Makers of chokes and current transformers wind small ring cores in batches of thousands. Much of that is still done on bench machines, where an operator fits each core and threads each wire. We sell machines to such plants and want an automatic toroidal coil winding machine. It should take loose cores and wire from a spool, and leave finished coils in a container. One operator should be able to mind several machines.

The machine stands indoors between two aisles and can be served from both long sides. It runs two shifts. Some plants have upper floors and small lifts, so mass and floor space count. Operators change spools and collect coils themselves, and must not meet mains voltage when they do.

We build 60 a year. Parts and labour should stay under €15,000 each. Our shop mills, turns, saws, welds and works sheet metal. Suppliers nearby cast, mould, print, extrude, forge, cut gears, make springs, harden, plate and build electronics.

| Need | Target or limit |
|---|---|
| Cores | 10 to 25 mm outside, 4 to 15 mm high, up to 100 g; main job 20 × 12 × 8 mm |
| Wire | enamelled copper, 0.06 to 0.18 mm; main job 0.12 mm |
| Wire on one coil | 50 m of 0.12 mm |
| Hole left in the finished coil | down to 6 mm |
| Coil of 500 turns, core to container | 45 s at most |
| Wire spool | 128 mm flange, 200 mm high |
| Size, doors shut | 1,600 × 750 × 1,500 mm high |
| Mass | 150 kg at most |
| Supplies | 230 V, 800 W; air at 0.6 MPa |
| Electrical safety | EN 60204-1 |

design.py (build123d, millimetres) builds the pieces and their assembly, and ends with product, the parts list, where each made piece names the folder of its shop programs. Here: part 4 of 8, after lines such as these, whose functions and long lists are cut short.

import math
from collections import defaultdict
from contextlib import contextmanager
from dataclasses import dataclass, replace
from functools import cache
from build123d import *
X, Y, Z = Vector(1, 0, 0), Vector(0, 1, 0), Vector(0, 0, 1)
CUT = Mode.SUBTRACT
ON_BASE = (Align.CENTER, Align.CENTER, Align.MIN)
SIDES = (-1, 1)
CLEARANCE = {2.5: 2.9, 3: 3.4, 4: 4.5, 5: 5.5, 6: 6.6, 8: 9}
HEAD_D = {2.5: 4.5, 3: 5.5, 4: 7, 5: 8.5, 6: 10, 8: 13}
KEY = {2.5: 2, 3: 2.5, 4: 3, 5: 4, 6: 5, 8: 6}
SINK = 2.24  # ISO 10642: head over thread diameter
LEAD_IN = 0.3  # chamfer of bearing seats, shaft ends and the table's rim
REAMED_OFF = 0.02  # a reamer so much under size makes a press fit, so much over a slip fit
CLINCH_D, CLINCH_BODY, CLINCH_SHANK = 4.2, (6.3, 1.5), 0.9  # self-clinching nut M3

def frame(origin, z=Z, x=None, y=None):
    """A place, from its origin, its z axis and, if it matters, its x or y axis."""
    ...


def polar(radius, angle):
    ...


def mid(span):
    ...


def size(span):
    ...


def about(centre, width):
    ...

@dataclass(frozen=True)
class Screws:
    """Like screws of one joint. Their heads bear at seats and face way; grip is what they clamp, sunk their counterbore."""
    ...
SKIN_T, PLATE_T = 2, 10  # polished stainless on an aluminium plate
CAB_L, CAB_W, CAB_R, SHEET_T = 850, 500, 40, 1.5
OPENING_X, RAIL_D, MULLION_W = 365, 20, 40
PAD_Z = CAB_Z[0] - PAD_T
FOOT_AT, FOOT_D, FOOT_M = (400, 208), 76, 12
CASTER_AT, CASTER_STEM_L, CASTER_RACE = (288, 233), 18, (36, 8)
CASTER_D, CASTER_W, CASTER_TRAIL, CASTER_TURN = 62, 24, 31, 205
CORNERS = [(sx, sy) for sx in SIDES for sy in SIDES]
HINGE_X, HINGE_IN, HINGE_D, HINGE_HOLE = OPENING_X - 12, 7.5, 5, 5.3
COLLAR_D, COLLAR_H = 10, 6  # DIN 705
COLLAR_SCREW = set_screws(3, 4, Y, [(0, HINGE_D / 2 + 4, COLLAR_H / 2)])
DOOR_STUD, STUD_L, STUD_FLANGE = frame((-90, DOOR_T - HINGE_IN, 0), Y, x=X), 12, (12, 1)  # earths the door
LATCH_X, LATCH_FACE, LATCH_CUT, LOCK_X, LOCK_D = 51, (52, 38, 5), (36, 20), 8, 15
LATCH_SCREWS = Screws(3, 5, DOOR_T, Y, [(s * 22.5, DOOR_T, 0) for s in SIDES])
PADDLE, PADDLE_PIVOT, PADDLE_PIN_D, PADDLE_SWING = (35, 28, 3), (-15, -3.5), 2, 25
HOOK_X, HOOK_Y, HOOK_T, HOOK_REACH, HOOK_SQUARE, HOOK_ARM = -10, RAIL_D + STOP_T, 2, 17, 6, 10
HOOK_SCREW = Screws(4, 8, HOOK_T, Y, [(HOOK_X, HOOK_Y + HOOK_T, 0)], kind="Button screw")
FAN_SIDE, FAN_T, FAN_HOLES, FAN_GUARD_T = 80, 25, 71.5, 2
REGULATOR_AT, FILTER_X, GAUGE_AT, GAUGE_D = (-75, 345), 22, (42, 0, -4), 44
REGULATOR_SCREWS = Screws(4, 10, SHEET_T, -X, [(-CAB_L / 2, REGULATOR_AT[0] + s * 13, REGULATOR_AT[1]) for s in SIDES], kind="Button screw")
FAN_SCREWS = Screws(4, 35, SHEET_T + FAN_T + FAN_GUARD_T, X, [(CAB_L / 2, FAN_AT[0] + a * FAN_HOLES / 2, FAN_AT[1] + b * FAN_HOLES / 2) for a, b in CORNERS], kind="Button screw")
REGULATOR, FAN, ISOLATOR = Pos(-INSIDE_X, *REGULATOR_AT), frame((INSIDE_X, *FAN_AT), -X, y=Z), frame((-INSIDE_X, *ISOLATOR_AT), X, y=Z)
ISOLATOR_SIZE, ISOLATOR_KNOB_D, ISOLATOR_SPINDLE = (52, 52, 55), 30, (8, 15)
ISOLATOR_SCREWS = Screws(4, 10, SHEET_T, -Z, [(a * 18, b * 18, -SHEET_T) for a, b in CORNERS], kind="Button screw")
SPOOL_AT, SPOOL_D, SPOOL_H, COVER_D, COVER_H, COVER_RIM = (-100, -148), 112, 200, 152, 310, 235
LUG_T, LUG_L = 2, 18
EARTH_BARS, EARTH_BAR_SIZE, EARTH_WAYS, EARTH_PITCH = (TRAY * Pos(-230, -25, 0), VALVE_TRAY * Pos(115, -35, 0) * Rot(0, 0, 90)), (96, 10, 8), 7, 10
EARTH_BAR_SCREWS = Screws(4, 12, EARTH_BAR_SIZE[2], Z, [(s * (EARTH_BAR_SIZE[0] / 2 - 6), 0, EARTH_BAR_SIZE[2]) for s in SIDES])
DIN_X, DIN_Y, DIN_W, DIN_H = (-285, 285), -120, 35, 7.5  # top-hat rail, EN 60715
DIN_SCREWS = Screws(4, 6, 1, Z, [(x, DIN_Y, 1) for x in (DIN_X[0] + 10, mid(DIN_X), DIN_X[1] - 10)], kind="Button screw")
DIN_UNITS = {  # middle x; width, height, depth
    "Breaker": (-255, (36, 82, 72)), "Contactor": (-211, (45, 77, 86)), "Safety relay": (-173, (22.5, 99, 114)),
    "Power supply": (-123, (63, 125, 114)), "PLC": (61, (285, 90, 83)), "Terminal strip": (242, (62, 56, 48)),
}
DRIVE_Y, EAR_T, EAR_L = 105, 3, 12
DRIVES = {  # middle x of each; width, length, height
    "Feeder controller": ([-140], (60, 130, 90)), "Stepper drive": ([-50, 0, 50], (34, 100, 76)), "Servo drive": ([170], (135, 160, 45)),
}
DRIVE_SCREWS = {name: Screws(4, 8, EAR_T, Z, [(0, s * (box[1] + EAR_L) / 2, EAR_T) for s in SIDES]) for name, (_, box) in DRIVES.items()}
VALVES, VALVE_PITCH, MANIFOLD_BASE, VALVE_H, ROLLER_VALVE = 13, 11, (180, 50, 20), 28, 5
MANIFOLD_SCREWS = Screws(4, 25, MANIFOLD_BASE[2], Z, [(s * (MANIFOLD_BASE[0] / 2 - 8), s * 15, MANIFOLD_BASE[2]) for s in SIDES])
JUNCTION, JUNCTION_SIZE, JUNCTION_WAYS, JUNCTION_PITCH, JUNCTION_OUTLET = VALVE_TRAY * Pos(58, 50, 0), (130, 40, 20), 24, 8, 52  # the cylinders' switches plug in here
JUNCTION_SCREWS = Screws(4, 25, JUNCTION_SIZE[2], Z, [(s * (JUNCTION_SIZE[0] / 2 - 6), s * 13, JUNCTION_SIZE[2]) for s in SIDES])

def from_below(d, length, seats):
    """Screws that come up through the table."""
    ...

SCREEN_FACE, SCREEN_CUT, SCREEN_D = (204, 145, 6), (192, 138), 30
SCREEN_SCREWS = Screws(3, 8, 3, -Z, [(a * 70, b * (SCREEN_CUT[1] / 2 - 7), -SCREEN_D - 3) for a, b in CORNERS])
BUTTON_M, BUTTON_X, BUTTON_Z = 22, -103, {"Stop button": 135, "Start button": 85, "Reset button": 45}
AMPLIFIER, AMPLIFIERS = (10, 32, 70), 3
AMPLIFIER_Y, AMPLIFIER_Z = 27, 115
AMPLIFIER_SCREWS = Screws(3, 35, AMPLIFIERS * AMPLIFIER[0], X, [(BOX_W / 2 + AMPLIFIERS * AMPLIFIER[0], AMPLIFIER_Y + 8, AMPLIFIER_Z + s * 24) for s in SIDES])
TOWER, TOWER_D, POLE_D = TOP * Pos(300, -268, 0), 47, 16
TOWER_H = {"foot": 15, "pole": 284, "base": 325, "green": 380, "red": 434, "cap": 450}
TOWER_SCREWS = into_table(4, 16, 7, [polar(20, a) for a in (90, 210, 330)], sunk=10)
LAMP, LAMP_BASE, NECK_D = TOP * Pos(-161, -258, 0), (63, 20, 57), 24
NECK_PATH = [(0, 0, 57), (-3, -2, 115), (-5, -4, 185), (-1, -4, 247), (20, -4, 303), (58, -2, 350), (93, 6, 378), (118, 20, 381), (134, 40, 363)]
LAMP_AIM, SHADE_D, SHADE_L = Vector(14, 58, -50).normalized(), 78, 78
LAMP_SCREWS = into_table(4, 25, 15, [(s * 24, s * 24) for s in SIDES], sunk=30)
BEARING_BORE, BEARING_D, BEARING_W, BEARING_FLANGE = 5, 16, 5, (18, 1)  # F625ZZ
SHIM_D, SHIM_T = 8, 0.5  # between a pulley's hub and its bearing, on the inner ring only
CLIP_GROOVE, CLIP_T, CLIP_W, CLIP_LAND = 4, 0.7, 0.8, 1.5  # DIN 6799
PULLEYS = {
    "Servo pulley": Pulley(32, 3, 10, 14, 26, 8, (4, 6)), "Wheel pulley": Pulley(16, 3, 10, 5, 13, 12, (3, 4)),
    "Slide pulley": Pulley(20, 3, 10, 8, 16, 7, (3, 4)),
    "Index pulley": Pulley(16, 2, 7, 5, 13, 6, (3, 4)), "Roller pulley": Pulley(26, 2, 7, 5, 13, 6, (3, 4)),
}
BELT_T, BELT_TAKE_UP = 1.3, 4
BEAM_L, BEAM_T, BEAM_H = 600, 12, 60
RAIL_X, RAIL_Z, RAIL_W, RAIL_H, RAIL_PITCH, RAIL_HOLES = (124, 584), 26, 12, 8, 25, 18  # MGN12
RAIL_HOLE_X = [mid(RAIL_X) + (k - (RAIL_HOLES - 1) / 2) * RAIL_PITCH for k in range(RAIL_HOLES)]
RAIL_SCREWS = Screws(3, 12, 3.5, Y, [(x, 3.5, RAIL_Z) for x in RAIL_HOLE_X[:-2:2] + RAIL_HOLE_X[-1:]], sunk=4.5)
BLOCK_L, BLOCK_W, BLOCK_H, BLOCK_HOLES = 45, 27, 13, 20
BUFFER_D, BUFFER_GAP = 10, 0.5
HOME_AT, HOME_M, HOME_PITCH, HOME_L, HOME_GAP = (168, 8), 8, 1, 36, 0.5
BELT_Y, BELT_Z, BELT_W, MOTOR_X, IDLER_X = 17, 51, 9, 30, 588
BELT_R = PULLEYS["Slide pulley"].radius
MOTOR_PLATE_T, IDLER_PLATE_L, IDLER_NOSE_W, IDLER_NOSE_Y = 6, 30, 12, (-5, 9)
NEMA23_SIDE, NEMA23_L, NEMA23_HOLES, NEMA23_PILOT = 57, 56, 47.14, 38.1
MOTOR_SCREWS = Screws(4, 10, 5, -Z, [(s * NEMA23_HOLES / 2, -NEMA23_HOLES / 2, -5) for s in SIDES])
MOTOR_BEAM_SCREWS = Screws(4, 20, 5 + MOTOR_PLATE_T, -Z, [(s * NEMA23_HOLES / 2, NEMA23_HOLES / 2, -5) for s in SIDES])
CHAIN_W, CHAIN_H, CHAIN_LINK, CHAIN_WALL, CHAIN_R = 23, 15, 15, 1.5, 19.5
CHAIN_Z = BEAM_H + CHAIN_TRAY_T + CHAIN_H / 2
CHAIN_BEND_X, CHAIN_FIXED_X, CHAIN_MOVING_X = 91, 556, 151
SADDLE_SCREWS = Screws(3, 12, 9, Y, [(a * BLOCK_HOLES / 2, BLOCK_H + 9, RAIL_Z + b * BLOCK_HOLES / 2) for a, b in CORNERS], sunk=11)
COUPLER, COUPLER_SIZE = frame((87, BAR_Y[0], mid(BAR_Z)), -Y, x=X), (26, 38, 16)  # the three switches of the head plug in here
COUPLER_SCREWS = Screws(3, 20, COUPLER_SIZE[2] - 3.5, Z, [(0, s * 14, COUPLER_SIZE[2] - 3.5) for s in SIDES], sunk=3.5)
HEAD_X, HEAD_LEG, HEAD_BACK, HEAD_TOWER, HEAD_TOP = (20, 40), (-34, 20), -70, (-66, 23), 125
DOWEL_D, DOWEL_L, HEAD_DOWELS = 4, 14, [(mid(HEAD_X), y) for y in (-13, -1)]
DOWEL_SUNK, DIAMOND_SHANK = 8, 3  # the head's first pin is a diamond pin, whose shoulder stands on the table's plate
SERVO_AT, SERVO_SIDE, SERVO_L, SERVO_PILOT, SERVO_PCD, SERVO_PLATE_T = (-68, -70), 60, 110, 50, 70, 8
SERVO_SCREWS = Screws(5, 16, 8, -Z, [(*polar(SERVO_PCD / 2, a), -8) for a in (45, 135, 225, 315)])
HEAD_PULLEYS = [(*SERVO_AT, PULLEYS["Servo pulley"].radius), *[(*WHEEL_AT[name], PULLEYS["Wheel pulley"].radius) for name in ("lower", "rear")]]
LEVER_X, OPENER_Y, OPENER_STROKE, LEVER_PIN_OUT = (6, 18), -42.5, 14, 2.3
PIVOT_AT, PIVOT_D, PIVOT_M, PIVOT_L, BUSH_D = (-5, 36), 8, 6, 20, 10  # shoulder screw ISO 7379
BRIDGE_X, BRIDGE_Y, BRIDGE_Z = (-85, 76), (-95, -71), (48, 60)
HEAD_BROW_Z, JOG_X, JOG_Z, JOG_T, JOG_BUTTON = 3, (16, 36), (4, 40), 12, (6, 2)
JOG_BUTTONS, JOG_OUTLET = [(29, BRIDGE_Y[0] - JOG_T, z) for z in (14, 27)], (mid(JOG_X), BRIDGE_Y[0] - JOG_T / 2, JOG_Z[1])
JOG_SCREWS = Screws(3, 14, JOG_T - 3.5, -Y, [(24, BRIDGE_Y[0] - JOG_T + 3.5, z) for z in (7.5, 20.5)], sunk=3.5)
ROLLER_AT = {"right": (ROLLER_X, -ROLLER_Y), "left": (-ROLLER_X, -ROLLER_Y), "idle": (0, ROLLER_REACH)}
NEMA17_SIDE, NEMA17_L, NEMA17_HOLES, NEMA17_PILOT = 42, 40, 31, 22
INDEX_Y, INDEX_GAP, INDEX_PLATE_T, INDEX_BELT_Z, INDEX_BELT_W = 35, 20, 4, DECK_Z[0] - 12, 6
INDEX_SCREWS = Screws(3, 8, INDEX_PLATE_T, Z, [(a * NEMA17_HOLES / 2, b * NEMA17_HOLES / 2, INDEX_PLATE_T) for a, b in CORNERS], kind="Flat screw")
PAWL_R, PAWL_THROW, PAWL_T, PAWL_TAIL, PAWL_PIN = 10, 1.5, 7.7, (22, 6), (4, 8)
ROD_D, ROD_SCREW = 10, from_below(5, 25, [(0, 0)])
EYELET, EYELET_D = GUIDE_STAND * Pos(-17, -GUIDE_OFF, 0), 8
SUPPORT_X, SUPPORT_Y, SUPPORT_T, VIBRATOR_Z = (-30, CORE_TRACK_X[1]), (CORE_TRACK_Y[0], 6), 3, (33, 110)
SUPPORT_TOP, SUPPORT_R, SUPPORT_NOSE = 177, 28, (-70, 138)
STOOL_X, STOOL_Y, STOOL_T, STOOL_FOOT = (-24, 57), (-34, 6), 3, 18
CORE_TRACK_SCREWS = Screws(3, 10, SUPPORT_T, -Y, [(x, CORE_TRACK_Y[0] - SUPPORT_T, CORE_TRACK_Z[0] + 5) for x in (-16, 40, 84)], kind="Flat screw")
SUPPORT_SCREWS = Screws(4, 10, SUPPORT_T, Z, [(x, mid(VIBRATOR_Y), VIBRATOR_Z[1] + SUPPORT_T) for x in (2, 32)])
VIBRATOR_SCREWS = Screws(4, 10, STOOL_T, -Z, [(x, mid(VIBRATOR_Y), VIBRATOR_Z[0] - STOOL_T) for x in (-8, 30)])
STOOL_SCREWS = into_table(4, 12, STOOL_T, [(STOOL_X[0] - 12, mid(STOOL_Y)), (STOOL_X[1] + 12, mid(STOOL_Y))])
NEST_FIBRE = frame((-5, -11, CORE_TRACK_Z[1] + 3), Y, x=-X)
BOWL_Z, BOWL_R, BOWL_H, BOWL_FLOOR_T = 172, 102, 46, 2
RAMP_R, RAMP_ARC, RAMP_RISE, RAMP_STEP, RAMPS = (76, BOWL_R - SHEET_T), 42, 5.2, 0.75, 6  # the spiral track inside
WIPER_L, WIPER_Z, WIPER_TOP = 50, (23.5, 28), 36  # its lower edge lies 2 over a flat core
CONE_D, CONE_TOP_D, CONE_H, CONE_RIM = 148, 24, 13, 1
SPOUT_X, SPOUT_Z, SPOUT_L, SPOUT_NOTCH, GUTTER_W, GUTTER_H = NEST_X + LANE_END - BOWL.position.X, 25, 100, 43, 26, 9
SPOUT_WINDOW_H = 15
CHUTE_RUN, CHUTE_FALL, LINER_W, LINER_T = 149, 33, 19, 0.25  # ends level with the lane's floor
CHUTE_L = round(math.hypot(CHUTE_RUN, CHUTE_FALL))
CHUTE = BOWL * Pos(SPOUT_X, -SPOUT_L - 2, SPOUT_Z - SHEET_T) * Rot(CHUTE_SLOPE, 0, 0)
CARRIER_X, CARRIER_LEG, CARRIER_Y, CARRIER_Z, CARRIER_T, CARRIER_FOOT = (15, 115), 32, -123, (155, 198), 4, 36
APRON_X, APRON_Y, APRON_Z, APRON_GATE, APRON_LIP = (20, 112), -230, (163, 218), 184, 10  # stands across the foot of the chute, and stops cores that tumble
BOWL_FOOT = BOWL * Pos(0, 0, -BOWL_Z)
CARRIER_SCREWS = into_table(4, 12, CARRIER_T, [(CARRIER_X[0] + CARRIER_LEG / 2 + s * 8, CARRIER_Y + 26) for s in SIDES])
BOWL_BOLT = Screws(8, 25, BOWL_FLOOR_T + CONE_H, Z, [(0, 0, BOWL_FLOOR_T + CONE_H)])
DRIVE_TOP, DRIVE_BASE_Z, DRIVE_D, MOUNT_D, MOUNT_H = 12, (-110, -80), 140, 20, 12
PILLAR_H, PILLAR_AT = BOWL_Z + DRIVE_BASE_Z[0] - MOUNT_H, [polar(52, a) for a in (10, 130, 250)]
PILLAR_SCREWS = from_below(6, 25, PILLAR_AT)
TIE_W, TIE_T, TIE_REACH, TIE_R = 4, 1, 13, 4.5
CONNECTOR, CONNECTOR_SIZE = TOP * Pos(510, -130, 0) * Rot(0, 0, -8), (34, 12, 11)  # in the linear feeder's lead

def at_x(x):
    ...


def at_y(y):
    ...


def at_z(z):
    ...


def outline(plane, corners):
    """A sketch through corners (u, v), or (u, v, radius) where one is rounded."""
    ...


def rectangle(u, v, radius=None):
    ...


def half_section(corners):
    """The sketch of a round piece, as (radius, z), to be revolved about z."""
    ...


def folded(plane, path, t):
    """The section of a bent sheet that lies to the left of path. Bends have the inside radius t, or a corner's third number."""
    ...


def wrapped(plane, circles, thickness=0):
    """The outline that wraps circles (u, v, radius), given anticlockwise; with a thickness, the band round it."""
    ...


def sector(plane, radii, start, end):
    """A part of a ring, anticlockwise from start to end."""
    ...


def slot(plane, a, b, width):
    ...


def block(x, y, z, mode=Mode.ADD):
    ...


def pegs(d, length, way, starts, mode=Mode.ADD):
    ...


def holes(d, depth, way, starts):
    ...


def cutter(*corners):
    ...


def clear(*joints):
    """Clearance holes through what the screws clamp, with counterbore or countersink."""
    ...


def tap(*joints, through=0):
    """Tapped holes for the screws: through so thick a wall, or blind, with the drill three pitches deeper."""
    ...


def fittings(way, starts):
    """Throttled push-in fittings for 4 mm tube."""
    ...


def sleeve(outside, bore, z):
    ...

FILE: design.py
@cache
def make_track_support():
    """One tall plate on a folded foot; the track is screwed to its far face."""
    (left, right), face, foot, (nose, chin) = SUPPORT_X, SUPPORT_Y[0] - SUPPORT_T, VIBRATOR_Z[1], SUPPORT_NOSE
    knee = foot + 3 * SUPPORT_T
    with BuildPart() as support:
        extrude(folded(at_x(left), [(face, knee), (face, foot), (SUPPORT_Y[1], foot)], SUPPORT_T), size(SUPPORT_X), dir=X)
        extrude(outline(at_y(face), [(left, knee), (right, knee), (right, SUPPORT_TOP, SUPPORT_R), (nose, SUPPORT_TOP, 3), (nose, chin, 3)]), SUPPORT_T, dir=Y)
        clear(SUPPORT_SCREWS, CORE_TRACK_SCREWS)
        holes(CLEARANCE[4], SUPPORT_T, Y, [(NEST_FIBRE.position.X, face, NEST_FIBRE.position.Z)])
    return support.part


@cache
def make_feeder_stool():
    (left, right), top = STOOL_X, VIBRATOR_Z[0] - STOOL_T
    path = [(left - STOOL_FOOT, 0), (left + STOOL_T, 0), (left + STOOL_T, top), (right - STOOL_T, top), (right - STOOL_T, 0), (right + STOOL_FOOT, 0)]
    with BuildPart() as stool:
        extrude(folded(at_y(STOOL_Y[0]), path, STOOL_T), size(STOOL_Y), dir=Y)
        clear(VIBRATOR_SCREWS, STOOL_SCREWS)
    return stool.part


BOWL_SEAM = 90


@cache
def make_bowl_wall():
    """Rolled, its seam TIG welded; the spout leaves by a window."""
    with BuildPart() as wall:
        revolve(half_section(rectangle((BOWL_R - SHEET_T, BOWL_R), (0, BOWL_H))))
        extrude(sector(at_z(SPOUT_Z), (BOWL_R - 2 * SHEET_T, BOWL_R + SHEET_T), -SPOUT_NOTCH, 0), SPOUT_WINDOW_H, dir=Z, mode=CUT)
    return wall.part


@cache
def make_bowl_floor():
    """Notched where the first ramp rises out of it."""
    start = RAMPS * RAMP_ARC
    with BuildPart() as floor:
        Cylinder(BOWL_R - SHEET_T, BOWL_FLOOR_T, align=ON_BASE)
        extrude(sector(Plane.XY, (RAMP_R[0] - 0.5, BOWL_R), start - RAMP_ARC - 6, start + 0.3), BOWL_FLOOR_T, dir=Z, mode=CUT)
        clear(BOWL_BOLT)
    return floor.part


@cache
def make_bowl_cone():
    """Clamps the floor on the drive, and sends the cores out to the track."""
    with BuildPart() as cone:
        revolve(half_section([(0, 0), (CONE_D / 2, 0), (CONE_D / 2, CONE_RIM), (CONE_TOP_D / 2, CONE_H), (0, CONE_H)]))
        holes(CLEARANCE[BOWL_BOLT.d], CONE_H, Z, [(0, 0, 0)])
    return cone.part


@cache
def make_bowl_wiper():
    """Slants in over the track, and sweeps off cores that ride two high or on edge."""
    with BuildPart() as wiper:
        extrude(outline(Plane.XZ, [(0, WIPER_Z[0]), (WIPER_L, WIPER_Z[1], 2), (WIPER_L, WIPER_TOP, 2), (0, WIPER_TOP)]), SHEET_T, dir=-Y)
    return wiper.part

@cache
def make_bowl_ramp():
    """These, each tilted, canted and a small step under the last one's end, make the clockwise spiral."""
    with BuildPart() as ramp:
        extrude(sector(Plane.XY, RAMP_R, 0.3 - RAMP_ARC / 2, RAMP_ARC / 2 - 0.3), SHEET_T, dir=-Z)
    return ramp.part


def gutter(length):
    half = GUTTER_W / 2
    with BuildPart() as channel:
        extrude(folded(Plane.XZ, [(-half, GUTTER_H), (-half, 0), (half, 0), (half, GUTTER_H)], SHEET_T), length, dir=-Y)
    return channel.part


@cache
def make_bowl_spout():
    return gutter(SPOUT_L - 2)


@cache
def make_chute():
    return gutter(CHUTE_L)


@cache
def make_chute_carrier():
    (left, right), (low, high), leg = CARRIER_X, CARRIER_Z, CARRIER_X[0] + CARRIER_LEG
    chute = (BOWL_FOOT.inverse() * CHUTE).position
    rest, notch = chute.Z - (chute.Y - CARRIER_Y) * CHUTE_FALL / CHUTE_RUN, about(SPOUT_X, GUTTER_W + 0.4)
    corners = [(left, low - 20), (leg, low - 20), (leg, low, 6), (right, low, 3), (right, high, 2), (notch[1], high), (notch[1], rest), (notch[0], rest), (notch[0], high), (left, high, 2)]
    with BuildPart() as carrier:
        extrude(folded(at_x(left), [(CARRIER_Y, low), (CARRIER_Y, 0, CARRIER_T + 1), (CARRIER_Y + CARRIER_FOOT, 0)], CARRIER_T), CARRIER_LEG, dir=X)
        extrude(outline(at_y(CARRIER_Y), corners), CARRIER_T, dir=Y)
        clear(CARRIER_SCREWS)
    return carrier.part


@cache
def make_chute_apron():
    (low, high), gate = APRON_Z, about(SPOUT_X, GUTTER_W + 0.1)
    with BuildPart() as apron:
        extrude(folded(at_x(APRON_X[0]), [(APRON_Y + SHEET_T, low), (APRON_Y + SHEET_T, high), (APRON_Y - APRON_LIP, high)], SHEET_T), size(APRON_X), dir=X)
        block(gate, about(APRON_Y, 4 * SHEET_T), (low, APRON_GATE), CUT)
    return apron.part


@cache
def make_bowl_pillar():
    """The rubber mount's stud goes into its top, a screw into its foot."""
    with BuildPart() as pillar:
        Cylinder(MOUNT_D / 2, PILLAR_H, align=ON_BASE)
        tap(from_below(PILLAR_SCREWS.d, PILLAR_SCREWS.length, [(0, 0)]), Screws(6, 10, 0, Z, [(0, 0, PILLAR_H)]))
    return pillar.part


# ================================================================ standard parts
@cache
def make_screw(kind, d, length):
    r, tip = d / 2, 0.12 * d
    shank = [(0, -length), (r - tip, -length), (r, tip - length)]
    if kind == "Flat screw":
        head, top = [(r, r - SINK * r), (SINK * r, 0)], 0
    elif kind == "Button screw":
        head, top = [(r, 0), (0.95 * d, 0), (0.95 * d, 0.08 * d), (0.8 * d, 0.3 * d), (0.4 * d, 0.55 * d)], 0.55 * d
    elif kind == "Set screw":
        head, top = [(r, 0)], 0
    else:
        head, top = [(r, 0), (HEAD_D[d] / 2, 0), (HEAD_D[d] / 2, 0.9 * d), (HEAD_D[d] / 2 - 0.1 * d, d)], d
    with BuildPart() as screw:
        revolve(half_section([*shank, *head, (0, top)]))
        hexagon({"Screw": KEY[d], "Set screw": r}.get(kind, 0.65 * d), (top - 0.45 * d, top), CUT)
    return screw.part


def hexagon(flats, z, mode=Mode.ADD):
    with BuildSketch(at_z(z[0])) as section:
        RegularPolygon(flats / 2, 6, major_radius=False)
    extrude(section.sketch, size(z), dir=Z, mode=mode)


@cache
def make_nut(d, flats, height):
    with BuildPart() as nut:
        hexagon(flats, (0, height))
        holes(d, height, Z, [(0, 0, 0)])
    return nut.part


@cache
def make_spacer(outside, bore, length):
    return sleeve(outside, bore, (0, length))


@cache
def make_dowel():
    r = DOWEL_D / 2
    return cutter((0, 0), (r - 0.4, 0), (r, 0.4), (r, DOWEL_L - 0.4), (r - 0.4, DOWEL_L), (0, DOWEL_L))


@cache
def make_diamond_pin():
    """Its head bears only along x, on two lands of 0.5: along y it leaves 0.07 each way."""
    r, shank, shoulder = DOWEL_D / 2, DIAMOND_SHANK / 2, DOWEL_SUNK - SKIN_T
    with BuildPart() as pin:
        revolve(half_section([(0, 0), (shank - 0.4, 0), (shank, 0.4), (shank, shoulder), (r, shoulder), (r, DOWEL_L - 0.4), (r - 0.4, DOWEL_L), (0, DOWEL_L)]))
        for s in SIDES:
            extrude(outline(at_z(shoulder + 1), [(-r, s * 0.25), (0, s * 1.4), (r, s * 0.25), (r, s * (r + 1)), (-r, s * (r + 1))]), DOWEL_L, dir=Z, mode=CUT)
    return pin.part


@cache
def make_shim():
    return sleeve(SHIM_D, BEARING_BORE + 0.1, (0, SHIM_T))


@cache
def make_clip():
    with BuildPart() as clip:
        Cylinder(4.5, CLIP_T, align=ON_BASE)
        holes(CLIP_GROOVE, CLIP_T, Z, [(0, 0, 0)])
        extrude(outline(Plane.XY, [(0, -1.6), (5, -1.9), (5, 1.9), (0, 1.6)]), CLIP_T, dir=Z, mode=CUT)
    return clip.part


@cache
def make_bearing_outer():
    """Its flange lies on z = 0."""
    (flange, t), r, low = BEARING_FLANGE, BEARING_D / 2, BEARING_FLANGE[1] - BEARING_W
    return cutter((4.3, low), (r - LEAD_IN, low), (r, low + LEAD_IN), (r, 0), (flange / 2, 0), (flange / 2, t), (4.3, t))


@cache
def make_bearing_inner():
    return sleeve(8.5, BEARING_BORE, (BEARING_FLANGE[1] - BEARING_W, BEARING_FLANGE[1]))


@cache
def make_pivot_bush():
    flange, rim = HEAD_X[0] - LEVER_X[1], BUSH_D / 2 + 2
    return cutter((PIVOT_D / 2, 0), (rim, 0), (rim, flange), (BUSH_D / 2, flange), (BUSH_D / 2, flange + size(LEVER_X)), (PIVOT_D / 2, flange + size(LEVER_X)))


@cache
def make_pivot_screw():
    r, top = PIVOT_D / 2 - 0.015, PIVOT_L + 5.5
    with BuildPart() as screw:
        revolve(half_section([(0, -11), (PIVOT_M / 2, -11), (PIVOT_M / 2, 0), (r, 0), (r, PIVOT_L), (6.5, PIVOT_L), (6.5, top), (0, top)]))
        hexagon(4, (top - 3, top), CUT)
    return screw.part


@cache
def make_pawl_screw():
    r, length = PAWL_PIN[0] / 2 - 0.015, PAWL_PIN[1]
    with BuildPart() as screw:
        revolve(half_section([(0, -7), (1.5, -7), (1.5, 0), (r, 0), (r, length), (3.5, length), (3.5, length + 3), (0, length + 3)]))
        hexagon(2, (length + 1, length + 3), CUT)
    return screw.part


@cache
def make_gland(m, flats, bore):
    neck, cap = m / 2 - 0.4, flats / 2 + 1.1
    with BuildPart() as gland:
        revolve(half_section([(0, -8), (m / 2, -8), (m / 2, 0), (neck, 0), (neck, 5.5), (cap, 5.5), (cap, 19), (neck, 25), (0, 25)]))
        hexagon(flats, (0, 3.5))
        holes(bore, 33, Z, [(0, 0, -8)])
    return gland.part


@cache
def make_clinch_nut():
    (d, height), bore = CLINCH_BODY, 1.5
    return cutter((bore, -CLINCH_SHANK), (CLINCH_D / 2, -CLINCH_SHANK), (CLINCH_D / 2, 0), (d / 2, 0), (d / 2, height), (bore, height))


@cache
def make_weld_stud(length):
    d, t = STUD_FLANGE
    return cutter((0, 0), (d / 2, 0), (d / 2, t), (2.5, t), (2.5, length), (0, length))


@cache
def make_hinge_collar():
    with BuildPart() as collar:
        Cylinder(COLLAR_D / 2, COLLAR_H, align=ON_BASE)
        holes(HINGE_D + REAMED_OFF, COLLAR_H, Z, [(0, 0, 0)])
        tap(COLLAR_SCREW, through=COLLAR_D / 2)
    return collar.part


@cache
def make_grommet(hole, wall):
    """The wall lies between z = -wall and 0."""
    r, bore = hole / 2, hole / 2 - 1.5
    return cutter((bore, -wall - 1.5), (r + 0.7, -wall - 1.5), (r + 0.7, -wall), (r, -wall), (r, 0), (r + 2, 0), (r + 2, 1.5), (bore, 1.5))


# ================================================================ bought units: cabinet and electrics
@cache
def make_foot_base():
    return cutter((0, 0), (FOOT_D / 2, 0), (FOOT_D / 2, 7, 2), (14, 24), (14, 27), (0, 27))


@cache
def make_foot_stem():
    with BuildPart() as stem:
        pegs(FOOT_M, 70, Z, [(0, 0, 27)])
    return stem.part


CASTER_AXLE = frame((CASTER_TRAIL, 0, CASTER_D / 2 - PAD_Z), Y, x=X)


@cache
def make_caster_fork():
    """Threaded stem, spanner flats, ball race and two ribbed cheeks."""
    (race, deep), axle, cheek = CASTER_RACE, CASTER_AXLE.position.Z, CASTER_W / 2 + 1
    side = [(-race / 2 - 2, -5), (CASTER_TRAIL + 6, -5, 4), (CASTER_TRAIL + 10, axle - 10, 8), (CASTER_TRAIL - 8, axle - 10, 8), (-race / 2 - 2, -12, 4)]
    with BuildPart() as fork:
        pegs(FOOT_M, CASTER_STEM_L, Z, [(0, 0, 0)])
        hexagon(19, (-3, 0))
        pegs(race, deep - 3, Z, [(0, 0, -deep)])
        for s in SIDES:
            extrude(outline(at_y(s * cheek), side), 2, dir=s * Y)
            extrude(slot(at_y(s * cheek), (CASTER_TRAIL - 17, -13), (CASTER_TRAIL - 11, axle + 8), 7), 3.5, dir=s * Y)
        with Locations(CASTER_AXLE):
            Cylinder(4, 2 * cheek + 9)
    return fork.part


@cache
def make_caster_wheel():
    r, half = CASTER_D / 2, CASTER_W / 2
    return cutter((4.1, -half), (9, -half), (11, 3 - half), (r - 9, 3 - half), (r - 7, -half), (r, -half, 4), (r, half, 4), (r - 7, half), (r - 9, half - 3), (11, half - 3), (9, half), (4.1, half))


@cache
def make_latch_body():
    (length, height, t), (cut_l, cut_h), (wide, high, _) = LATCH_FACE, LATCH_CUT, PADDLE
    with BuildPart() as body:
        extrude(outline(Plane.XZ, rectangle(about(0, length), about(0, height), 2)), t, dir=-Y)
        chamfer(body.faces().sort_by(Axis.Y)[0].edges(), 1)
        block(about(0, cut_l - 0.4), (0, RAIL_D - 5), about(0, cut_h - 0.4))
        block(about(0, wide + 4), (-t, -0.5), about(0, high + 0.6), CUT)
        block((HOOK_X - HOOK_ARM / 2 - 0.5, HOOK_X + 2 * HOOK_ARM), (-t, RAIL_D), about(0, HOOK_ARM + 0.4), CUT)
        holes(PADDLE_PIN_D + 0.06, height - 4, Z, [(*PADDLE_PIVOT, 2 - height / 2)])
        tap(LATCH_SCREWS, through=t - 1)
    return body.part


@cache
def make_latch_paddle():
    """Pulled out at its free edge, it swings the hook on its arm off the door stop."""
    (wide, high, t), face = PADDLE, -LATCH_FACE[2]
    with BuildPart() as paddle:
        extrude(outline(at_y(face), rectangle(about(0, wide), about(0, high), 1)), t, dir=Y)
        pegs(PADDLE_PIN_D, LATCH_FACE[1] - 4.2, Z, [(*PADDLE_PIVOT, 2.1 - LATCH_FACE[1] / 2)])
        pegs(LOCK_D, 1.5, -Y, [(LOCK_X, face, 0)])
        block(about(LOCK_X, 1.6), (face - 1.5, face + 1), about(0, 8), CUT)
        block(about(HOOK_X, HOOK_ARM), (face + t, HOOK_Y), about(0, HOOK_ARM))
        block(about(HOOK_X, HOOK_SQUARE), (HOOK_Y, HOOK_Y + HOOK_T - 0.2), about(0, HOOK_SQUARE))
        tap(replace(HOOK_SCREW, grip=0))
    return paddle.part


@cache
def make_latch_hook():
    """Its back is bevelled, so that the door can be pushed shut."""
    tip, back = HOOK_X - HOOK_REACH, HOOK_Y + HOOK_T
    with BuildPart() as hook:
        extrude(outline(at_z(-7), [(tip, HOOK_Y), (HOOK_X + 6, HOOK_Y), (HOOK_X + 6, back), (HOOK_X - 6, back), (HOOK_X - 6, back + 8), (HOOK_X - 8, back + 8), (tip, HOOK_Y + 1)]), 14, dir=Z)
        block(about(HOOK_X, HOOK_SQUARE + 0.1), (HOOK_Y, back), about(0, HOOK_SQUARE + 0.1), CUT)
    return hook.part


@cache
def make_fan_frame():
    with BuildPart() as fan:
        extrude(outline(Plane.XY, rectangle(about(0, FAN_SIDE), about(0, FAN_SIDE), 4)), FAN_T, dir=Z)
        holes(FAN_SIDE - 4, FAN_T, Z, [(0, 0, 0)])
        block(about(0, FAN_SIDE - 2), about(0, 5), (0, 3))
        pegs(30, 3, Z, [(0, 0, 0)])
        clear(FAN_SCREWS.at(Location(), FAN))
    return fan.part


@cache
def make_fan_guard():
    with BuildPart() as guard:
        extrude(outline(at_z(FAN_T), rectangle(about(0, FAN_SIDE), about(0, FAN_SIDE), 4)), FAN_GUARD_T, dir=Z)
        for radius in range(12, 36, 7):
            for start in range(0, 360, 90):
                extrude(sector(at_z(FAN_T), (radius, radius + 5), start + 4, start + 86), FAN_GUARD_T, dir=Z, mode=CUT)
        clear(FAN_SCREWS.at(Location(), FAN))
    return guard.part


@cache
def make_fan_rotor():
    with BuildPart() as rotor:
        pegs(30, FAN_T - 4, Z, [(0, 0, 3)])
        with Locations(*[Rot(0, 0, k * 360 / 7) * Pos(24, 0, 14) * Rot(50, 0, 0) for k in range(7)]):
            Box(24, 18, 1.2)
    return rotor.part


@cache
def make_regulator():
    """The body of the filter regulator, with the dump valve and the pressure switch beside it; air comes in from below and leaves upward."""
    with BuildPart() as unit:
        block((0, 4), (-21, 21), (-14, 30))
        extrude(outline(at_z(-20), rectangle((2, 42), (-20, 20), 6)), 40, dir=Z)
        bonnet = [(0, 20), (19, 20), (19, 26), (15, 34), (0, 34)]
        with Locations((FILTER_X, 0, 0)):
            add(cutter(*bonnet))
        pegs(22, 6, Y, [(FILTER_X, 20, 0)])
        extrude(outline(at_z(-16), rectangle((4, 38), (24, 58), 3)), 32, dir=Z)
        extrude(outline(at_x(38), rectangle((30, 52), (-11, 11), 2)), 14, dir=X)
        for start, way in (((25, 45, 16), Z), ((FILTER_X, 45, -16), -Z)):
            pegs(16, 5, way, [start])
            pegs(13, 14, way, [start])
        pegs(14, 3, -Y, [(FILTER_X, -20, 0)])
        tap(REGULATOR_SCREWS.at(Location(), REGULATOR))
    return unit.part


@cache
def make_regulator_knob():
    with BuildPart() as knob:
        revolve(half_section([(0, 34), (13, 34), (13, 40), (15, 40), (14, 68, 3), (0, 68)]))
        holes(3, 26, Z, [(*polar(15, a), 43) for a in range(0, 360, 30)])
    return knob.part


@cache
def make_filter_bowl():
    """Its collar, the bowl with windows in its guard, and the drain."""
    with BuildPart() as bowl:
        revolve(half_section([(0, -94), (3, -94), (3, -86), (6, -86), (6, -80), (15, -80, 8), (16, -30), (19, -30), (19, -20), (0, -20)]))
        holes(8, 32, Z, [(*polar(18, a), -68) for a in range(0, 360, 60)])
    return bowl.part


@cache
def make_gauge():
    r = GAUGE_D / 2
    return cutter((0, 0), (6, 0), (6, 4), (r - 1, 4, 2), (r - 1, 16), (r, 16), (r, 21), (r - 2, 21), (r - 2, 18), (0, 18))


@cache
def make_gauge_dial():
    with BuildPart() as dial:
        pegs(GAUGE_D - 4, 1.5, Z, [(0, 0, 18)])
        pegs(4, 1, Z, [(0, 0, 19.5)])
        block((0, 15), about(0, 1), (19.5, 20.2))
        with Locations(*[Rot(0, 0, a) * Pos(17.5, 0, 19.5) for a in range(-45, 226, 27)]):
            Box(3, 0.6, 0.6, mode=CUT)
    return dial.part


def isolator_pole(number, side):
    return Vector((number - 0.5) * 16, side * (ISOLATOR_SIZE[1] / 2 - 3), ISOLATOR_SIZE[2] - 12)


@cache
def make_isolator():
    with BuildPart() as switch:
        Box(*ISOLATOR_SIZE, align=ON_BASE)
        for s in SIDES:
            holes(5, 3, Y * s, [isolator_pole(k, s) for k in range(2)])
        holes(ISOLATOR_SPINDLE[0] + 0.1, ISOLATOR_SPINDLE[1], Z, [(0, 0, 0)])
        tap(ISOLATOR_SCREWS)
    return switch.part


@cache
def make_isolator_knob():
    """Takes a padlock."""
    with BuildPart() as knob:
        pegs(ISOLATOR_KNOB_D, 10, -Z, [(0, 0, 0)])
        pegs(*ISOLATOR_SPINDLE, Z, [(0, 0, 0)])
        block(about(0, 8), about(0, ISOLATOR_KNOB_D - 2), (-30, -10))
        holes(7, 8, X, [(-4, 6, -21)])
    return knob.part


@cache
def make_spool():
    r, t = SPOOL_D / 2, 16
    return cutter((13, 0), (r + 8, 0), (r + 8, t), (r - 18, t), (r - 18, SPOOL_H - t), (r - 1, SPOOL_H - t), (r - 1, SPOOL_H), (r - 8, SPOOL_H), (r - 12, SPOOL_H - 6), (13, SPOOL_H - 6))


@cache
def make_spool_wire():
    return sleeve(SPOOL_D, SPOOL_D - 36, (16, SPOOL_H - 16))


@cache
def make_spool_cover():
    r, t = COVER_D / 2, 1.5
    with BuildPart() as cover:
        with BuildSketch(Plane.XZ):
            with BuildLine():
                Polyline((r, COVER_RIM), (r + 2, COVER_RIM), (r + 2, COVER_RIM - 16), (r, COVER_RIM - 16), (r, 0), (r - t, 0), (r - t, COVER_RIM))
                TangentArc((r - t, COVER_RIM), (4, COVER_H - t), tangent=(0, 1))
                Line((4, COVER_H - t), (4, COVER_H))
                TangentArc((r, COVER_RIM), (4, COVER_H), tangent=(0, 1))
            make_face()
        revolve()
    return cover.part


@cache
def make_eyelet():
    r = EYELET_D / 2 - 0.02
    return cutter((1.5, -8), (3, -10), (r, -10), (r, 0), (r + 4, 0), (r + 4, 3, 1), (4.5, 3), (1.5, -1))


@cache
def make_earth_lug():
    with BuildPart() as lug:
        Cylinder(5, LUG_T, align=ON_BASE)
        block((0, LUG_L), about(0, 4), (0, LUG_T))
        block((7, LUG_L), about(0, 4), (0, 2 * LUG_T))
        holes(CLEARANCE[5], LUG_T, Z, [(0, 0, 0)])
    return lug.part


def earth_way(number):
    return Vector((number - (EARTH_WAYS - 1) / 2) * EARTH_PITCH, 0, EARTH_BAR_SIZE[2])


@cache
def make_earth_bar():
    with BuildPart() as bar:
        Box(*EARTH_BAR_SIZE, align=ON_BASE)
        holes(4, 4, -Z, [earth_way(k) for k in range(EARTH_WAYS)])
        clear(EARTH_BAR_SCREWS)
    return bar.part


@cache
def make_din_rail():
    half = DIN_W / 2
    with BuildPart() as rail:
        extrude(folded(at_x(-size(DIN_X) / 2), [(-half, DIN_H - 1), (4 - half, DIN_H - 1, 0.5), (4 - half, 0, 0.5), (half - 4, 0, 0.5), (half - 4, DIN_H - 1, 0.5), (half, DIN_H - 1)], 1), size(DIN_X), dir=X)
        clear(DIN_SCREWS.at(Pos(-mid(DIN_X), -DIN_Y, 0)))
    return rail.part


def din_poles(name):
    return int(DIN_UNITS[name][1][0] // 9)


def din_step(name):
    """The height of the two terminal rows of a unit on the rail."""
    return DIN_H + DIN_UNITS[name][1][2] - 18


@cache
def make_din_unit(name):
    """A case with a row of terminals along each end, and clips for the rail."""
    width, height, depth = DIN_UNITS[name][1]
    half, step, clip, poles = height / 2, din_step(name), DIN_W / 2, din_poles(name)
    side = [(clip, DIN_H), (clip, DIN_H - 1), (clip - 0.6, DIN_H - 1), (clip + 0.3, 3), (clip + 1.5, 3), (clip + 1.5, 22), (clip + 3, 22), (clip + 3, 3), (half, 3), (half, step), (half - 14, step), (half - 14, DIN_H + depth, 2)]
    with BuildPart() as unit:
        extrude(outline(at_x(-width / 2), side + [(-u, *rest) for u, *rest in side[::-1]]), width, dir=X)
        for s in SIDES:
            block(about(0, width), about(s * (clip - 0.5), 1), (DIN_H, 22), CUT)
        holes(5, 3, -Z, [((k - (poles - 1) / 2) * width / poles, s * (half - 7), step) for k in range(poles) for s in SIDES])
        block(about(0, width - 8), about(0, 14), (DIN_H + depth - 1, DIN_H + depth), CUT)
    return unit.part


@cache
def make_drive(name):
    """A finned case between two mounting ears, with its plug-in terminals on top."""
    width, length, height = DRIVES[name][1]
    with BuildPart() as drive:
        block(about(0, width), about(0, length + 2 * EAR_L), (0, EAR_T))
        block(about(0, width), about(0, length), (0, height))
        for z in range(10, height - 4, 8):
            block((width / 2 - 6, width / 2), about(0, length), (z, z + 4), CUT)
        block(about(-4, 12), about(0, length - 20), (height, height + 10))
        clear(DRIVE_SCREWS[name])
    return drive.part


def valve_port(station, side):
    """The foot of a valve's fitting, in the manifold's coordinates."""
    return Vector((station - (VALVES - 1) / 2) * VALVE_PITCH, side * 6, MANIFOLD_BASE[2] + VALVE_H)


@cache
def make_valve_manifold():
    length, width, height = MANIFOLD_BASE
    with BuildPart() as manifold:
        block(about(0, length), about(0, width), (0, height))
        with Locations(*[(valve_port(k, 0).X, 10, height) for k in range(VALVES)]):
            Box(VALVE_PITCH - 1, width + 20, VALVE_H, align=ON_BASE)
        fittings(Z, [valve_port(k, s) for k in range(VALVES) for s in SIDES])
        pegs(9, 22, -Y, [(valve_port(ROLLER_VALVE, 0).X, -width / 2, height + 6)])
        pegs(14, 16, -X, [(-length / 2, 0, height / 2)])
        pegs(10, 22, X, [(length / 2, s * 14, height / 2) for s in SIDES])
        clear(MANIFOLD_SCREWS)
    return manifold.part


def junction_way(number):
    return Vector((number // 2 - JUNCTION_WAYS / 4) * JUNCTION_PITCH, SIDES[number % 2] * JUNCTION_PITCH, JUNCTION_SIZE[2] - 3)


@cache
def make_junction_box():
    with BuildPart() as junction:
        extrude(outline(Plane.XY, rectangle(about(0, JUNCTION_SIZE[0]), about(0, JUNCTION_SIZE[1]), 3)), JUNCTION_SIZE[2], dir=Z)
        holes(4.5, 3, Z, [junction_way(k) for k in range(JUNCTION_WAYS)])
        holes(9, 3, -Z, [(JUNCTION_OUTLET, 0, JUNCTION_SIZE[2])])
        clear(JUNCTION_SCREWS)
    return junction.part


@cache
def make_lead_connector():
    length, width, height = CONNECTOR_SIZE
    with BuildPart() as connector:
        extrude(outline(at_x(-length / 2), rectangle(about(0, width), (0, height), 1.5)), length, dir=X)
        block(about(2, 12), about(0, 4), (height, height + 2))
        block(about(-6, 1), about(0, width), (height - 1, height), CUT)
        for s in SIDES:
            holes(5.5, 3, X * -s, [(s * length / 2, 0, height / 2)])
    return connector.part


def coupler_socket(number, end):
    """Three leads leave at the top, and three at the side."""
    (width, height, depth), across = COUPLER_SIZE, (number - 1) * 7
    return (Vector(across, height / 2 - 3, depth / 4), Y) if end else (Vector(3 - width / 2, across, depth / 2), -X)


@cache
def make_switch_coupler():
    width, height, depth = COUPLER_SIZE
    with BuildPart() as coupler:
        extrude(outline(Plane.XY, rectangle(about(0, width), about(0, height), 2)), depth, dir=Z)
        for floor, way in [coupler_socket(k, end) for k in range(3) for end in (False, True)]:
            holes(4.5, 3, way, [floor])
        clear(COUPLER_SCREWS)
    return coupler.part


@cache
def make_jog_switch():
    with BuildPart() as switch:
        extrude(outline(at_y(BRIDGE_Y[0]), rectangle(JOG_X, JOG_Z, 1.5)), JOG_T, dir=-Y)
        holes(4.5, 3, -Z, [JOG_OUTLET])
        clear(JOG_SCREWS)
    return switch.part


@cache
def make_jog_button():
    d, high = JOG_BUTTON
    return cutter((0, 0), (d / 2, 0), (d / 2, high, 0.8), (0, high))


@cache
def make_hose_tie():
    """Holds a pair of tubes beside a rod."""
    with BuildPart() as tie:
        extrude(wrapped(at_z(-TIE_W / 2), [(0, 0, ROD_D / 2), (TIE_REACH, 0, TIE_R)], TIE_T), TIE_W, dir=Z)
        block(about(TIE_REACH / 2, 5), (ROD_D / 2, ROD_D / 2 + 4), about(0, TIE_W + 1))
    return tie.part


@cache
def make_plug():
    with BuildPart() as plug:
        for x, half, high in ((0, 21, 17), (14, 21, 17), (34, 13, 13), (50, 8, 8)):
            with BuildSketch(at_x(x)):
                RectangleRounded(2 * half, 2 * high, 0.7 * high)
        loft(ruled=True)
        pegs(9, 5, Z, [(9, 0, 16)])
        for y, z in ((-8, -5), (8, -5), (0, 7)):
            block((-18, 0), about(y, 1.5), about(z, 6.3))
    return plug.part


# ================================================================ bought units: control box, tower and lamp
@cache
def make_touch_screen():
    (length, height, t), (cut_l, cut_h) = SCREEN_FACE, SCREEN_CUT
    with BuildPart() as screen:
        extrude(outline(Plane.XY, rectangle(about(0, length), about(0, height), 5)), t, dir=Z)
        block(about(0, 155), about(0, 87), (t - 1, t), CUT)
        block(about(0, cut_l - 1), about(0, cut_h - 1), (-SCREEN_D, 0))
        tap(SCREEN_SCREWS)
    return screen.part


@cache
def make_screen_clip():
    """Screwed to the screen's back, it bears on the inside of the panel."""
    reach = SCREEN_D - SHEET_T
    with BuildPart() as clip:
        extrude(outline(at_x(-6), [(-5, 0), (11, 0), (11, reach + 3), (7.5, reach + 3), (7.5, 3), (-5, 3)]), 12, dir=X)
        holes(CLEARANCE[3], 3, Z, [(0, 0, 0)])
    return clip.part


@cache
def make_button(cap_d, cap_h):
    r = BUTTON_M / 2
    return cutter((0, -38), (r - 1, -38), (r - 1, -14), (r, -14), (r, 0), (14, 0), (14, 5), (r - 1, 5), (r - 1, cap_h - 8), (cap_d / 2, cap_h - 8), (cap_d / 2, cap_h, 3), (0, cap_h))


@cache
def make_amplifier():
    t, width, length = AMPLIFIER
    with BuildPart() as amplifier:
        extrude(outline(at_y(-width / 2), rectangle(about(0, t), about(0, length), 1)), width, dir=Y)
        block(about(0, t - 3), (-width / 2, 0.8 - width / 2), about(3, length - 24), CUT)
        pegs(4, 8, Z, [(0, -8, length / 2), (0, 0, length / 2)])
        pegs(6, 6, -Z, [(0, -4, -length / 2)])
        holes(CLEARANCE[3], t, X, [(-t / 2, y - AMPLIFIER_Y, z - AMPLIFIER_Z) for _, y, z in AMPLIFIER_SCREWS.seats])
    return amplifier.part


@cache
def make_tower_foot():
    high = TOWER_H["foot"]
    with BuildPart() as foot:
        revolve(half_section([(0, 0), (28, 0), (28, high, 4), (12, high + 2), (11, 2 * high), (POLE_D / 2, 2 * high), (POLE_D / 2, 5), (0, 5)]))
        clear(TOWER_SCREWS)
    return foot.part


@cache
def make_tower_pole():
    return sleeve(POLE_D, POLE_D - 3, (5, TOWER_H["pole"]))


@cache
def make_tower_base():
    low, high, r = TOWER_H["pole"], TOWER_H["base"], TOWER_D / 2
    return cutter((0, low), (10, low), (10, low + 12), (r, low + 12, 2), (r, high), (0, high))


def tower_lens(low, high):
    r = TOWER_D / 2
    with BuildPart() as lens:
        revolve(half_section([(r - 3, low), (r, low), (r, low + 10), (r - 1, low + 11), (r - 1, high), (r - 3, high)]))
        holes(1.6, high - low - 12, Z, [(*polar(r - 0.6, a), low + 12) for a in range(0, 360, 15)])
    return lens.part


@cache
def make_green_lens():
    return tower_lens(TOWER_H["base"], TOWER_H["green"])


@cache
def make_red_lens():
    return tower_lens(TOWER_H["green"], TOWER_H["red"])


@cache
def make_tower_cap():
    low, high, r = TOWER_H["red"], TOWER_H["cap"], TOWER_D / 2
    with BuildPart() as cap:
        revolve(half_section([(0, low), (r, low), (r, high, 1.5), (0, high)]))
        holes(2, high - low, Z, [(*polar(r + 0.3, a), low + 3) for a in range(0, 360, 15)])
    return cap.part

@cache
def make_lamp_base():
    side, plinth, high = LAMP_BASE
    with BuildPart() as base:
        extrude(outline(Plane.XY, rectangle(about(0, side), about(0, side), 4)), plinth, dir=Z)
        revolve(half_section([(0, plinth), (side / 2 - 1, plinth), (side / 2 - 3, high - 16, 14), (19, high - 10), (18, high, 3), (0, high)]))
        extrude(outline(at_x(-13), [(-side / 2, plinth), (0, plinth), (0, high - 12), (-22, high - 12), (-side / 2, high - 24)]), 26, dir=X)
        pegs(14, 8, Vector(0, -1, 1), [(0, -21, high - 17)])
        holes(9, 6, Y, [(0, -side / 2, 8)])
        clear(LAMP_SCREWS)
    return base.part


@cache
def make_lamp_neck():
    """The ribbed sleeve of the gooseneck: one short cone for each rib."""
    path, pitch = Spline(*NECK_PATH, tangents=(Z, LAMP_AIM)), 6
    count = round(path.length / pitch)
    points = [path @ (k / count) for k in range(count + 1)]
    with BuildPart() as neck:
        with Locations(*[frame(a, b - a) for a, b in zip(points[1:-2], points[2:-1])]):
            Cone(NECK_D / 2 - 1.6, NECK_D / 2, 1.4 * pitch, align=ON_BASE)
        pegs(NECK_D - 6, 2 * pitch, Z, [points[0]])
        pegs(NECK_D - 6, 2 * pitch, -LAMP_AIM, [points[-1]])
    return neck.part


@cache
def make_lamp_shade():
    r = SHADE_D / 2
    with BuildPart() as shade:
        revolve(half_section([(0, 0), (15, 0), (15, 6), (26, 8, 5), (r - 2, 42, 40), (r, SHADE_L), (r - 3, SHADE_L), (r - 3, SHADE_L - 8), (0, SHADE_L - 8)]))
        holes(4.5, 8, Z, [(*polar(20, a), 3) for a in range(0, 360, 36)])
    return shade.part


@cache
def make_lamp_lens():
    return cutter((0, SHADE_L - 8), (SHADE_D / 2 - 3, SHADE_L - 8), (SHADE_D / 2 - 3, SHADE_L - 5), (0, SHADE_L - 5))


# ================================================================ bought units: motors, guides and belts
def motor_case(side, length, holes_at, relief, flange):
    """A square case behind z = 0, relieved along its corners for the screws."""
    extrude(outline(Plane.XY, rectangle(about(0, side), about(0, side), 4)), length, dir=-Z)
    for a, b in CORNERS:
        corner = [sorted((s * (holes_at - relief), s * side)) for s in (a, b)]
        extrude(outline(at_z(-flange), rectangle(*corner, relief)), length, dir=-Z, mode=CUT)


@cache
def make_slide_motor():
    with BuildPart() as motor:
        motor_case(NEMA23_SIDE, NEMA23_L, NEMA23_HOLES / 2, 4.2, 5)
        pegs(NEMA23_PILOT, 1.5, Z, [(0, 0, 0)])
        holes(8.1, NEMA23_L + 2, -Z, [(0, 0, 2)])
        pegs(8, 4, Y, [(0, NEMA23_SIDE / 2, 10 - NEMA23_L)])
        clear(MOTOR_SCREWS, MOTOR_BEAM_SCREWS)
    return motor.part


@cache
def make_slide_motor_cap():
    return cutter((10, -NEMA23_L), (25, -NEMA23_L), (24, -NEMA23_L - 2), (10, -NEMA23_L - 2))


@cache
def make_motor_tie():
    """Holds the lead to the case."""
    with BuildPart() as tie:
        for grown, mode in ((1, Mode.ADD), (0, CUT)):
            side = about(0, NEMA23_SIDE + 2 * grown)
            extrude(outline(at_z(-22), rectangle(side, side, 8 + grown)), 4, dir=Z, mode=mode)
    return tie.part


@cache
def make_rotor(d, inside, outside):
    with BuildPart() as rotor:
        pegs(d, inside + outside, Z, [(0, 0, -inside)])
    return rotor.part


@cache
def make_index_motor():
    half, corner = NEMA17_SIDE / 2, 4
    with BuildPart() as motor:
        with BuildSketch():
            Rectangle(NEMA17_SIDE, NEMA17_SIDE)
            chamfer(vertices(), corner)
        extrude(amount=-NEMA17_L)
        pegs(NEMA17_PILOT, 1, Z, [(0, 0, 0)])
        holes(5.1, NEMA17_L - 3, -Z, [(0, 0, 2)])
        block(about(0, 16), (half, half + 6), (-NEMA17_L, 10 - NEMA17_L))
        tap(INDEX_SCREWS)
    return motor.part


ENCODER_L = 22


@cache
def make_servo():
    length = SERVO_L - ENCODER_L
    with BuildPart() as servo:
        motor_case(SERVO_SIDE, length, polar(SERVO_PCD / 2, 45)[0], 5.2, SERVO_SCREWS.grip)
        pegs(SERVO_PILOT, 3, Z, [(0, 0, 0)])
        holes(14.1, length - 4, -Z, [(0, 0, 3)])
        block(about(0, 16), (-SERVO_SIDE / 2 - 10, -SERVO_SIDE / 2), (4 - length, 24 - length))
        clear(SERVO_SCREWS)
    return servo.part


@cache
def make_servo_encoder():
    with BuildPart() as cap:
        revolve(half_section([(0, -SERVO_L), (27, -SERVO_L, 4), (27, ENCODER_L - SERVO_L), (0, ENCODER_L - SERVO_L)]))
        block(about(0, 14), (-34, -20), (4 - SERVO_L, 18 - SERVO_L))
    return cap.part


def toothed(p):
    """The teeth and both flanges of a timing pulley."""
    Cylinder(p.radius, p.width)
    holes(0.6 * p.pitch, p.width, Z, [(*polar(p.radius - 0.1 * p.pitch, k * 360 / p.teeth), -p.width / 2) for k in range(p.teeth)])
    pegs(2 * p.radius + 2.4, 1, Z, [(0, 0, p.width / 2), (0, 0, -p.width / 2 - 1)])


@cache
def make_pulley(name):
    p = PULLEYS[name]
    with BuildPart() as pulley:
        toothed(p)
        pegs(p.hub_d, p.hub_l, Z, [(0, 0, p.width / 2 + 1)])
        Cylinder(p.bore / 2, 4 * (p.width + p.hub_l), mode=CUT)
        holes(p.screw[0], p.hub_d, X, [(0, 0, p.set_screw.seats[0][2])])
    return pulley.part


@cache
def make_idler_pulley():
    with BuildPart() as idler:
        toothed(PULLEYS["Slide pulley"])
        Cylinder(2.55, 20, mode=CUT)
    return idler.part


@cache
def make_idler_axle():
    under = BELT_Z - BEAM_H
    with BuildPart() as axle:
        revolve(half_section([(0, under - 9), (4.5, under - 9), (4.5, under - 6.1), (2.5, under - 6.1), (2.5, under + 6.1), (4, under + 6.1), (4, 0), (2.5, 0), (2.5, MOTOR_PLATE_T), (0, MOTOR_PLATE_T)]))
        hexagon(3, (under - 9, under - 7), CUT)
    return axle.part


def belt(circles, width):
    with BuildPart() as band:
        extrude(wrapped(at_z(-width / 2), circles, BELT_T), width, dir=Z)
    return band.part


@cache
def make_slide_belt():
    return belt([(MOTOR_X, BELT_Y, BELT_R), (IDLER_X, BELT_Y, BELT_R)], BELT_W)


@cache
def make_head_belt():
    return belt(HEAD_PULLEYS, BELT_W)


@cache
def make_index_belt():
    roller = PULLEYS["Roller pulley"].radius
    return belt([(*ROLLER_AT["left"], roller), (*ROLLER_AT["right"], roller), (0, INDEX_Y, PULLEYS["Index pulley"].radius)], INDEX_BELT_W)


def rail_section(x, play):
    half, top = RAIL_W / 2 + play, RAIL_H + play
    side = [(0, half), (4.5, half), (5.5, half - 1), (6.5, half), (top, half)]
    return outline(at_x(x), [(y, RAIL_Z + s * z) for s in SIDES for y, z in side[::-s]])


@cache
def make_rail():
    with BuildPart() as rail:
        extrude(rail_section(RAIL_X[0], 0), size(RAIL_X), dir=X)
        clear(replace(RAIL_SCREWS, seats=[(x, *RAIL_SCREWS.seats[0][1:]) for x in RAIL_HOLE_X]))
    return rail.part


@cache
def make_rail_block():
    with BuildPart() as carriage:
        block(about(0, BLOCK_L), (3, BLOCK_H - 0.5), about(RAIL_Z, BLOCK_W - 1))
        block(about(0, BLOCK_L - 12), (3, BLOCK_H), about(RAIL_Z, BLOCK_W))
        extrude(rail_section(-BLOCK_L / 2, 0.03), BLOCK_L, dir=X, mode=CUT)
        tap(SADDLE_SCREWS, through=4)
    return carriage.part


@cache
def make_buffer():
    return cutter((0, -8), (2, -8), (2, 0), (BUFFER_D / 2, 0), (BUFFER_D / 2, 12, 1.5), (0, 12))


@cache
def make_home_switch():
    with BuildPart() as switch:
        pegs(HOME_M, HOME_L, -Z, [(0, 0, BEAM_T + BLOCK_H - HOME_GAP)])
        hexagon(13, (-4, 0))
    return switch.part


def chain_band(y, thickness):
    """The side view of a cable chain: the long lower run, three links round the bend, and the short upper run."""
    def edge(out):
        bend = [Vector(CHAIN_BEND_X, CHAIN_Z + CHAIN_R) + polar((CHAIN_R + out) / math.cos(math.pi / 8), a) for a in (247.5, 202.5, 157.5, 112.5)]
        return [(CHAIN_FIXED_X, CHAIN_Z - out), *[(p.X, p.Y) for p in bend], (CHAIN_MOVING_X, CHAIN_Z + 2 * CHAIN_R + out)]
    return outline(at_y(y), edge(thickness / 2) + edge(-thickness / 2)[::-1])
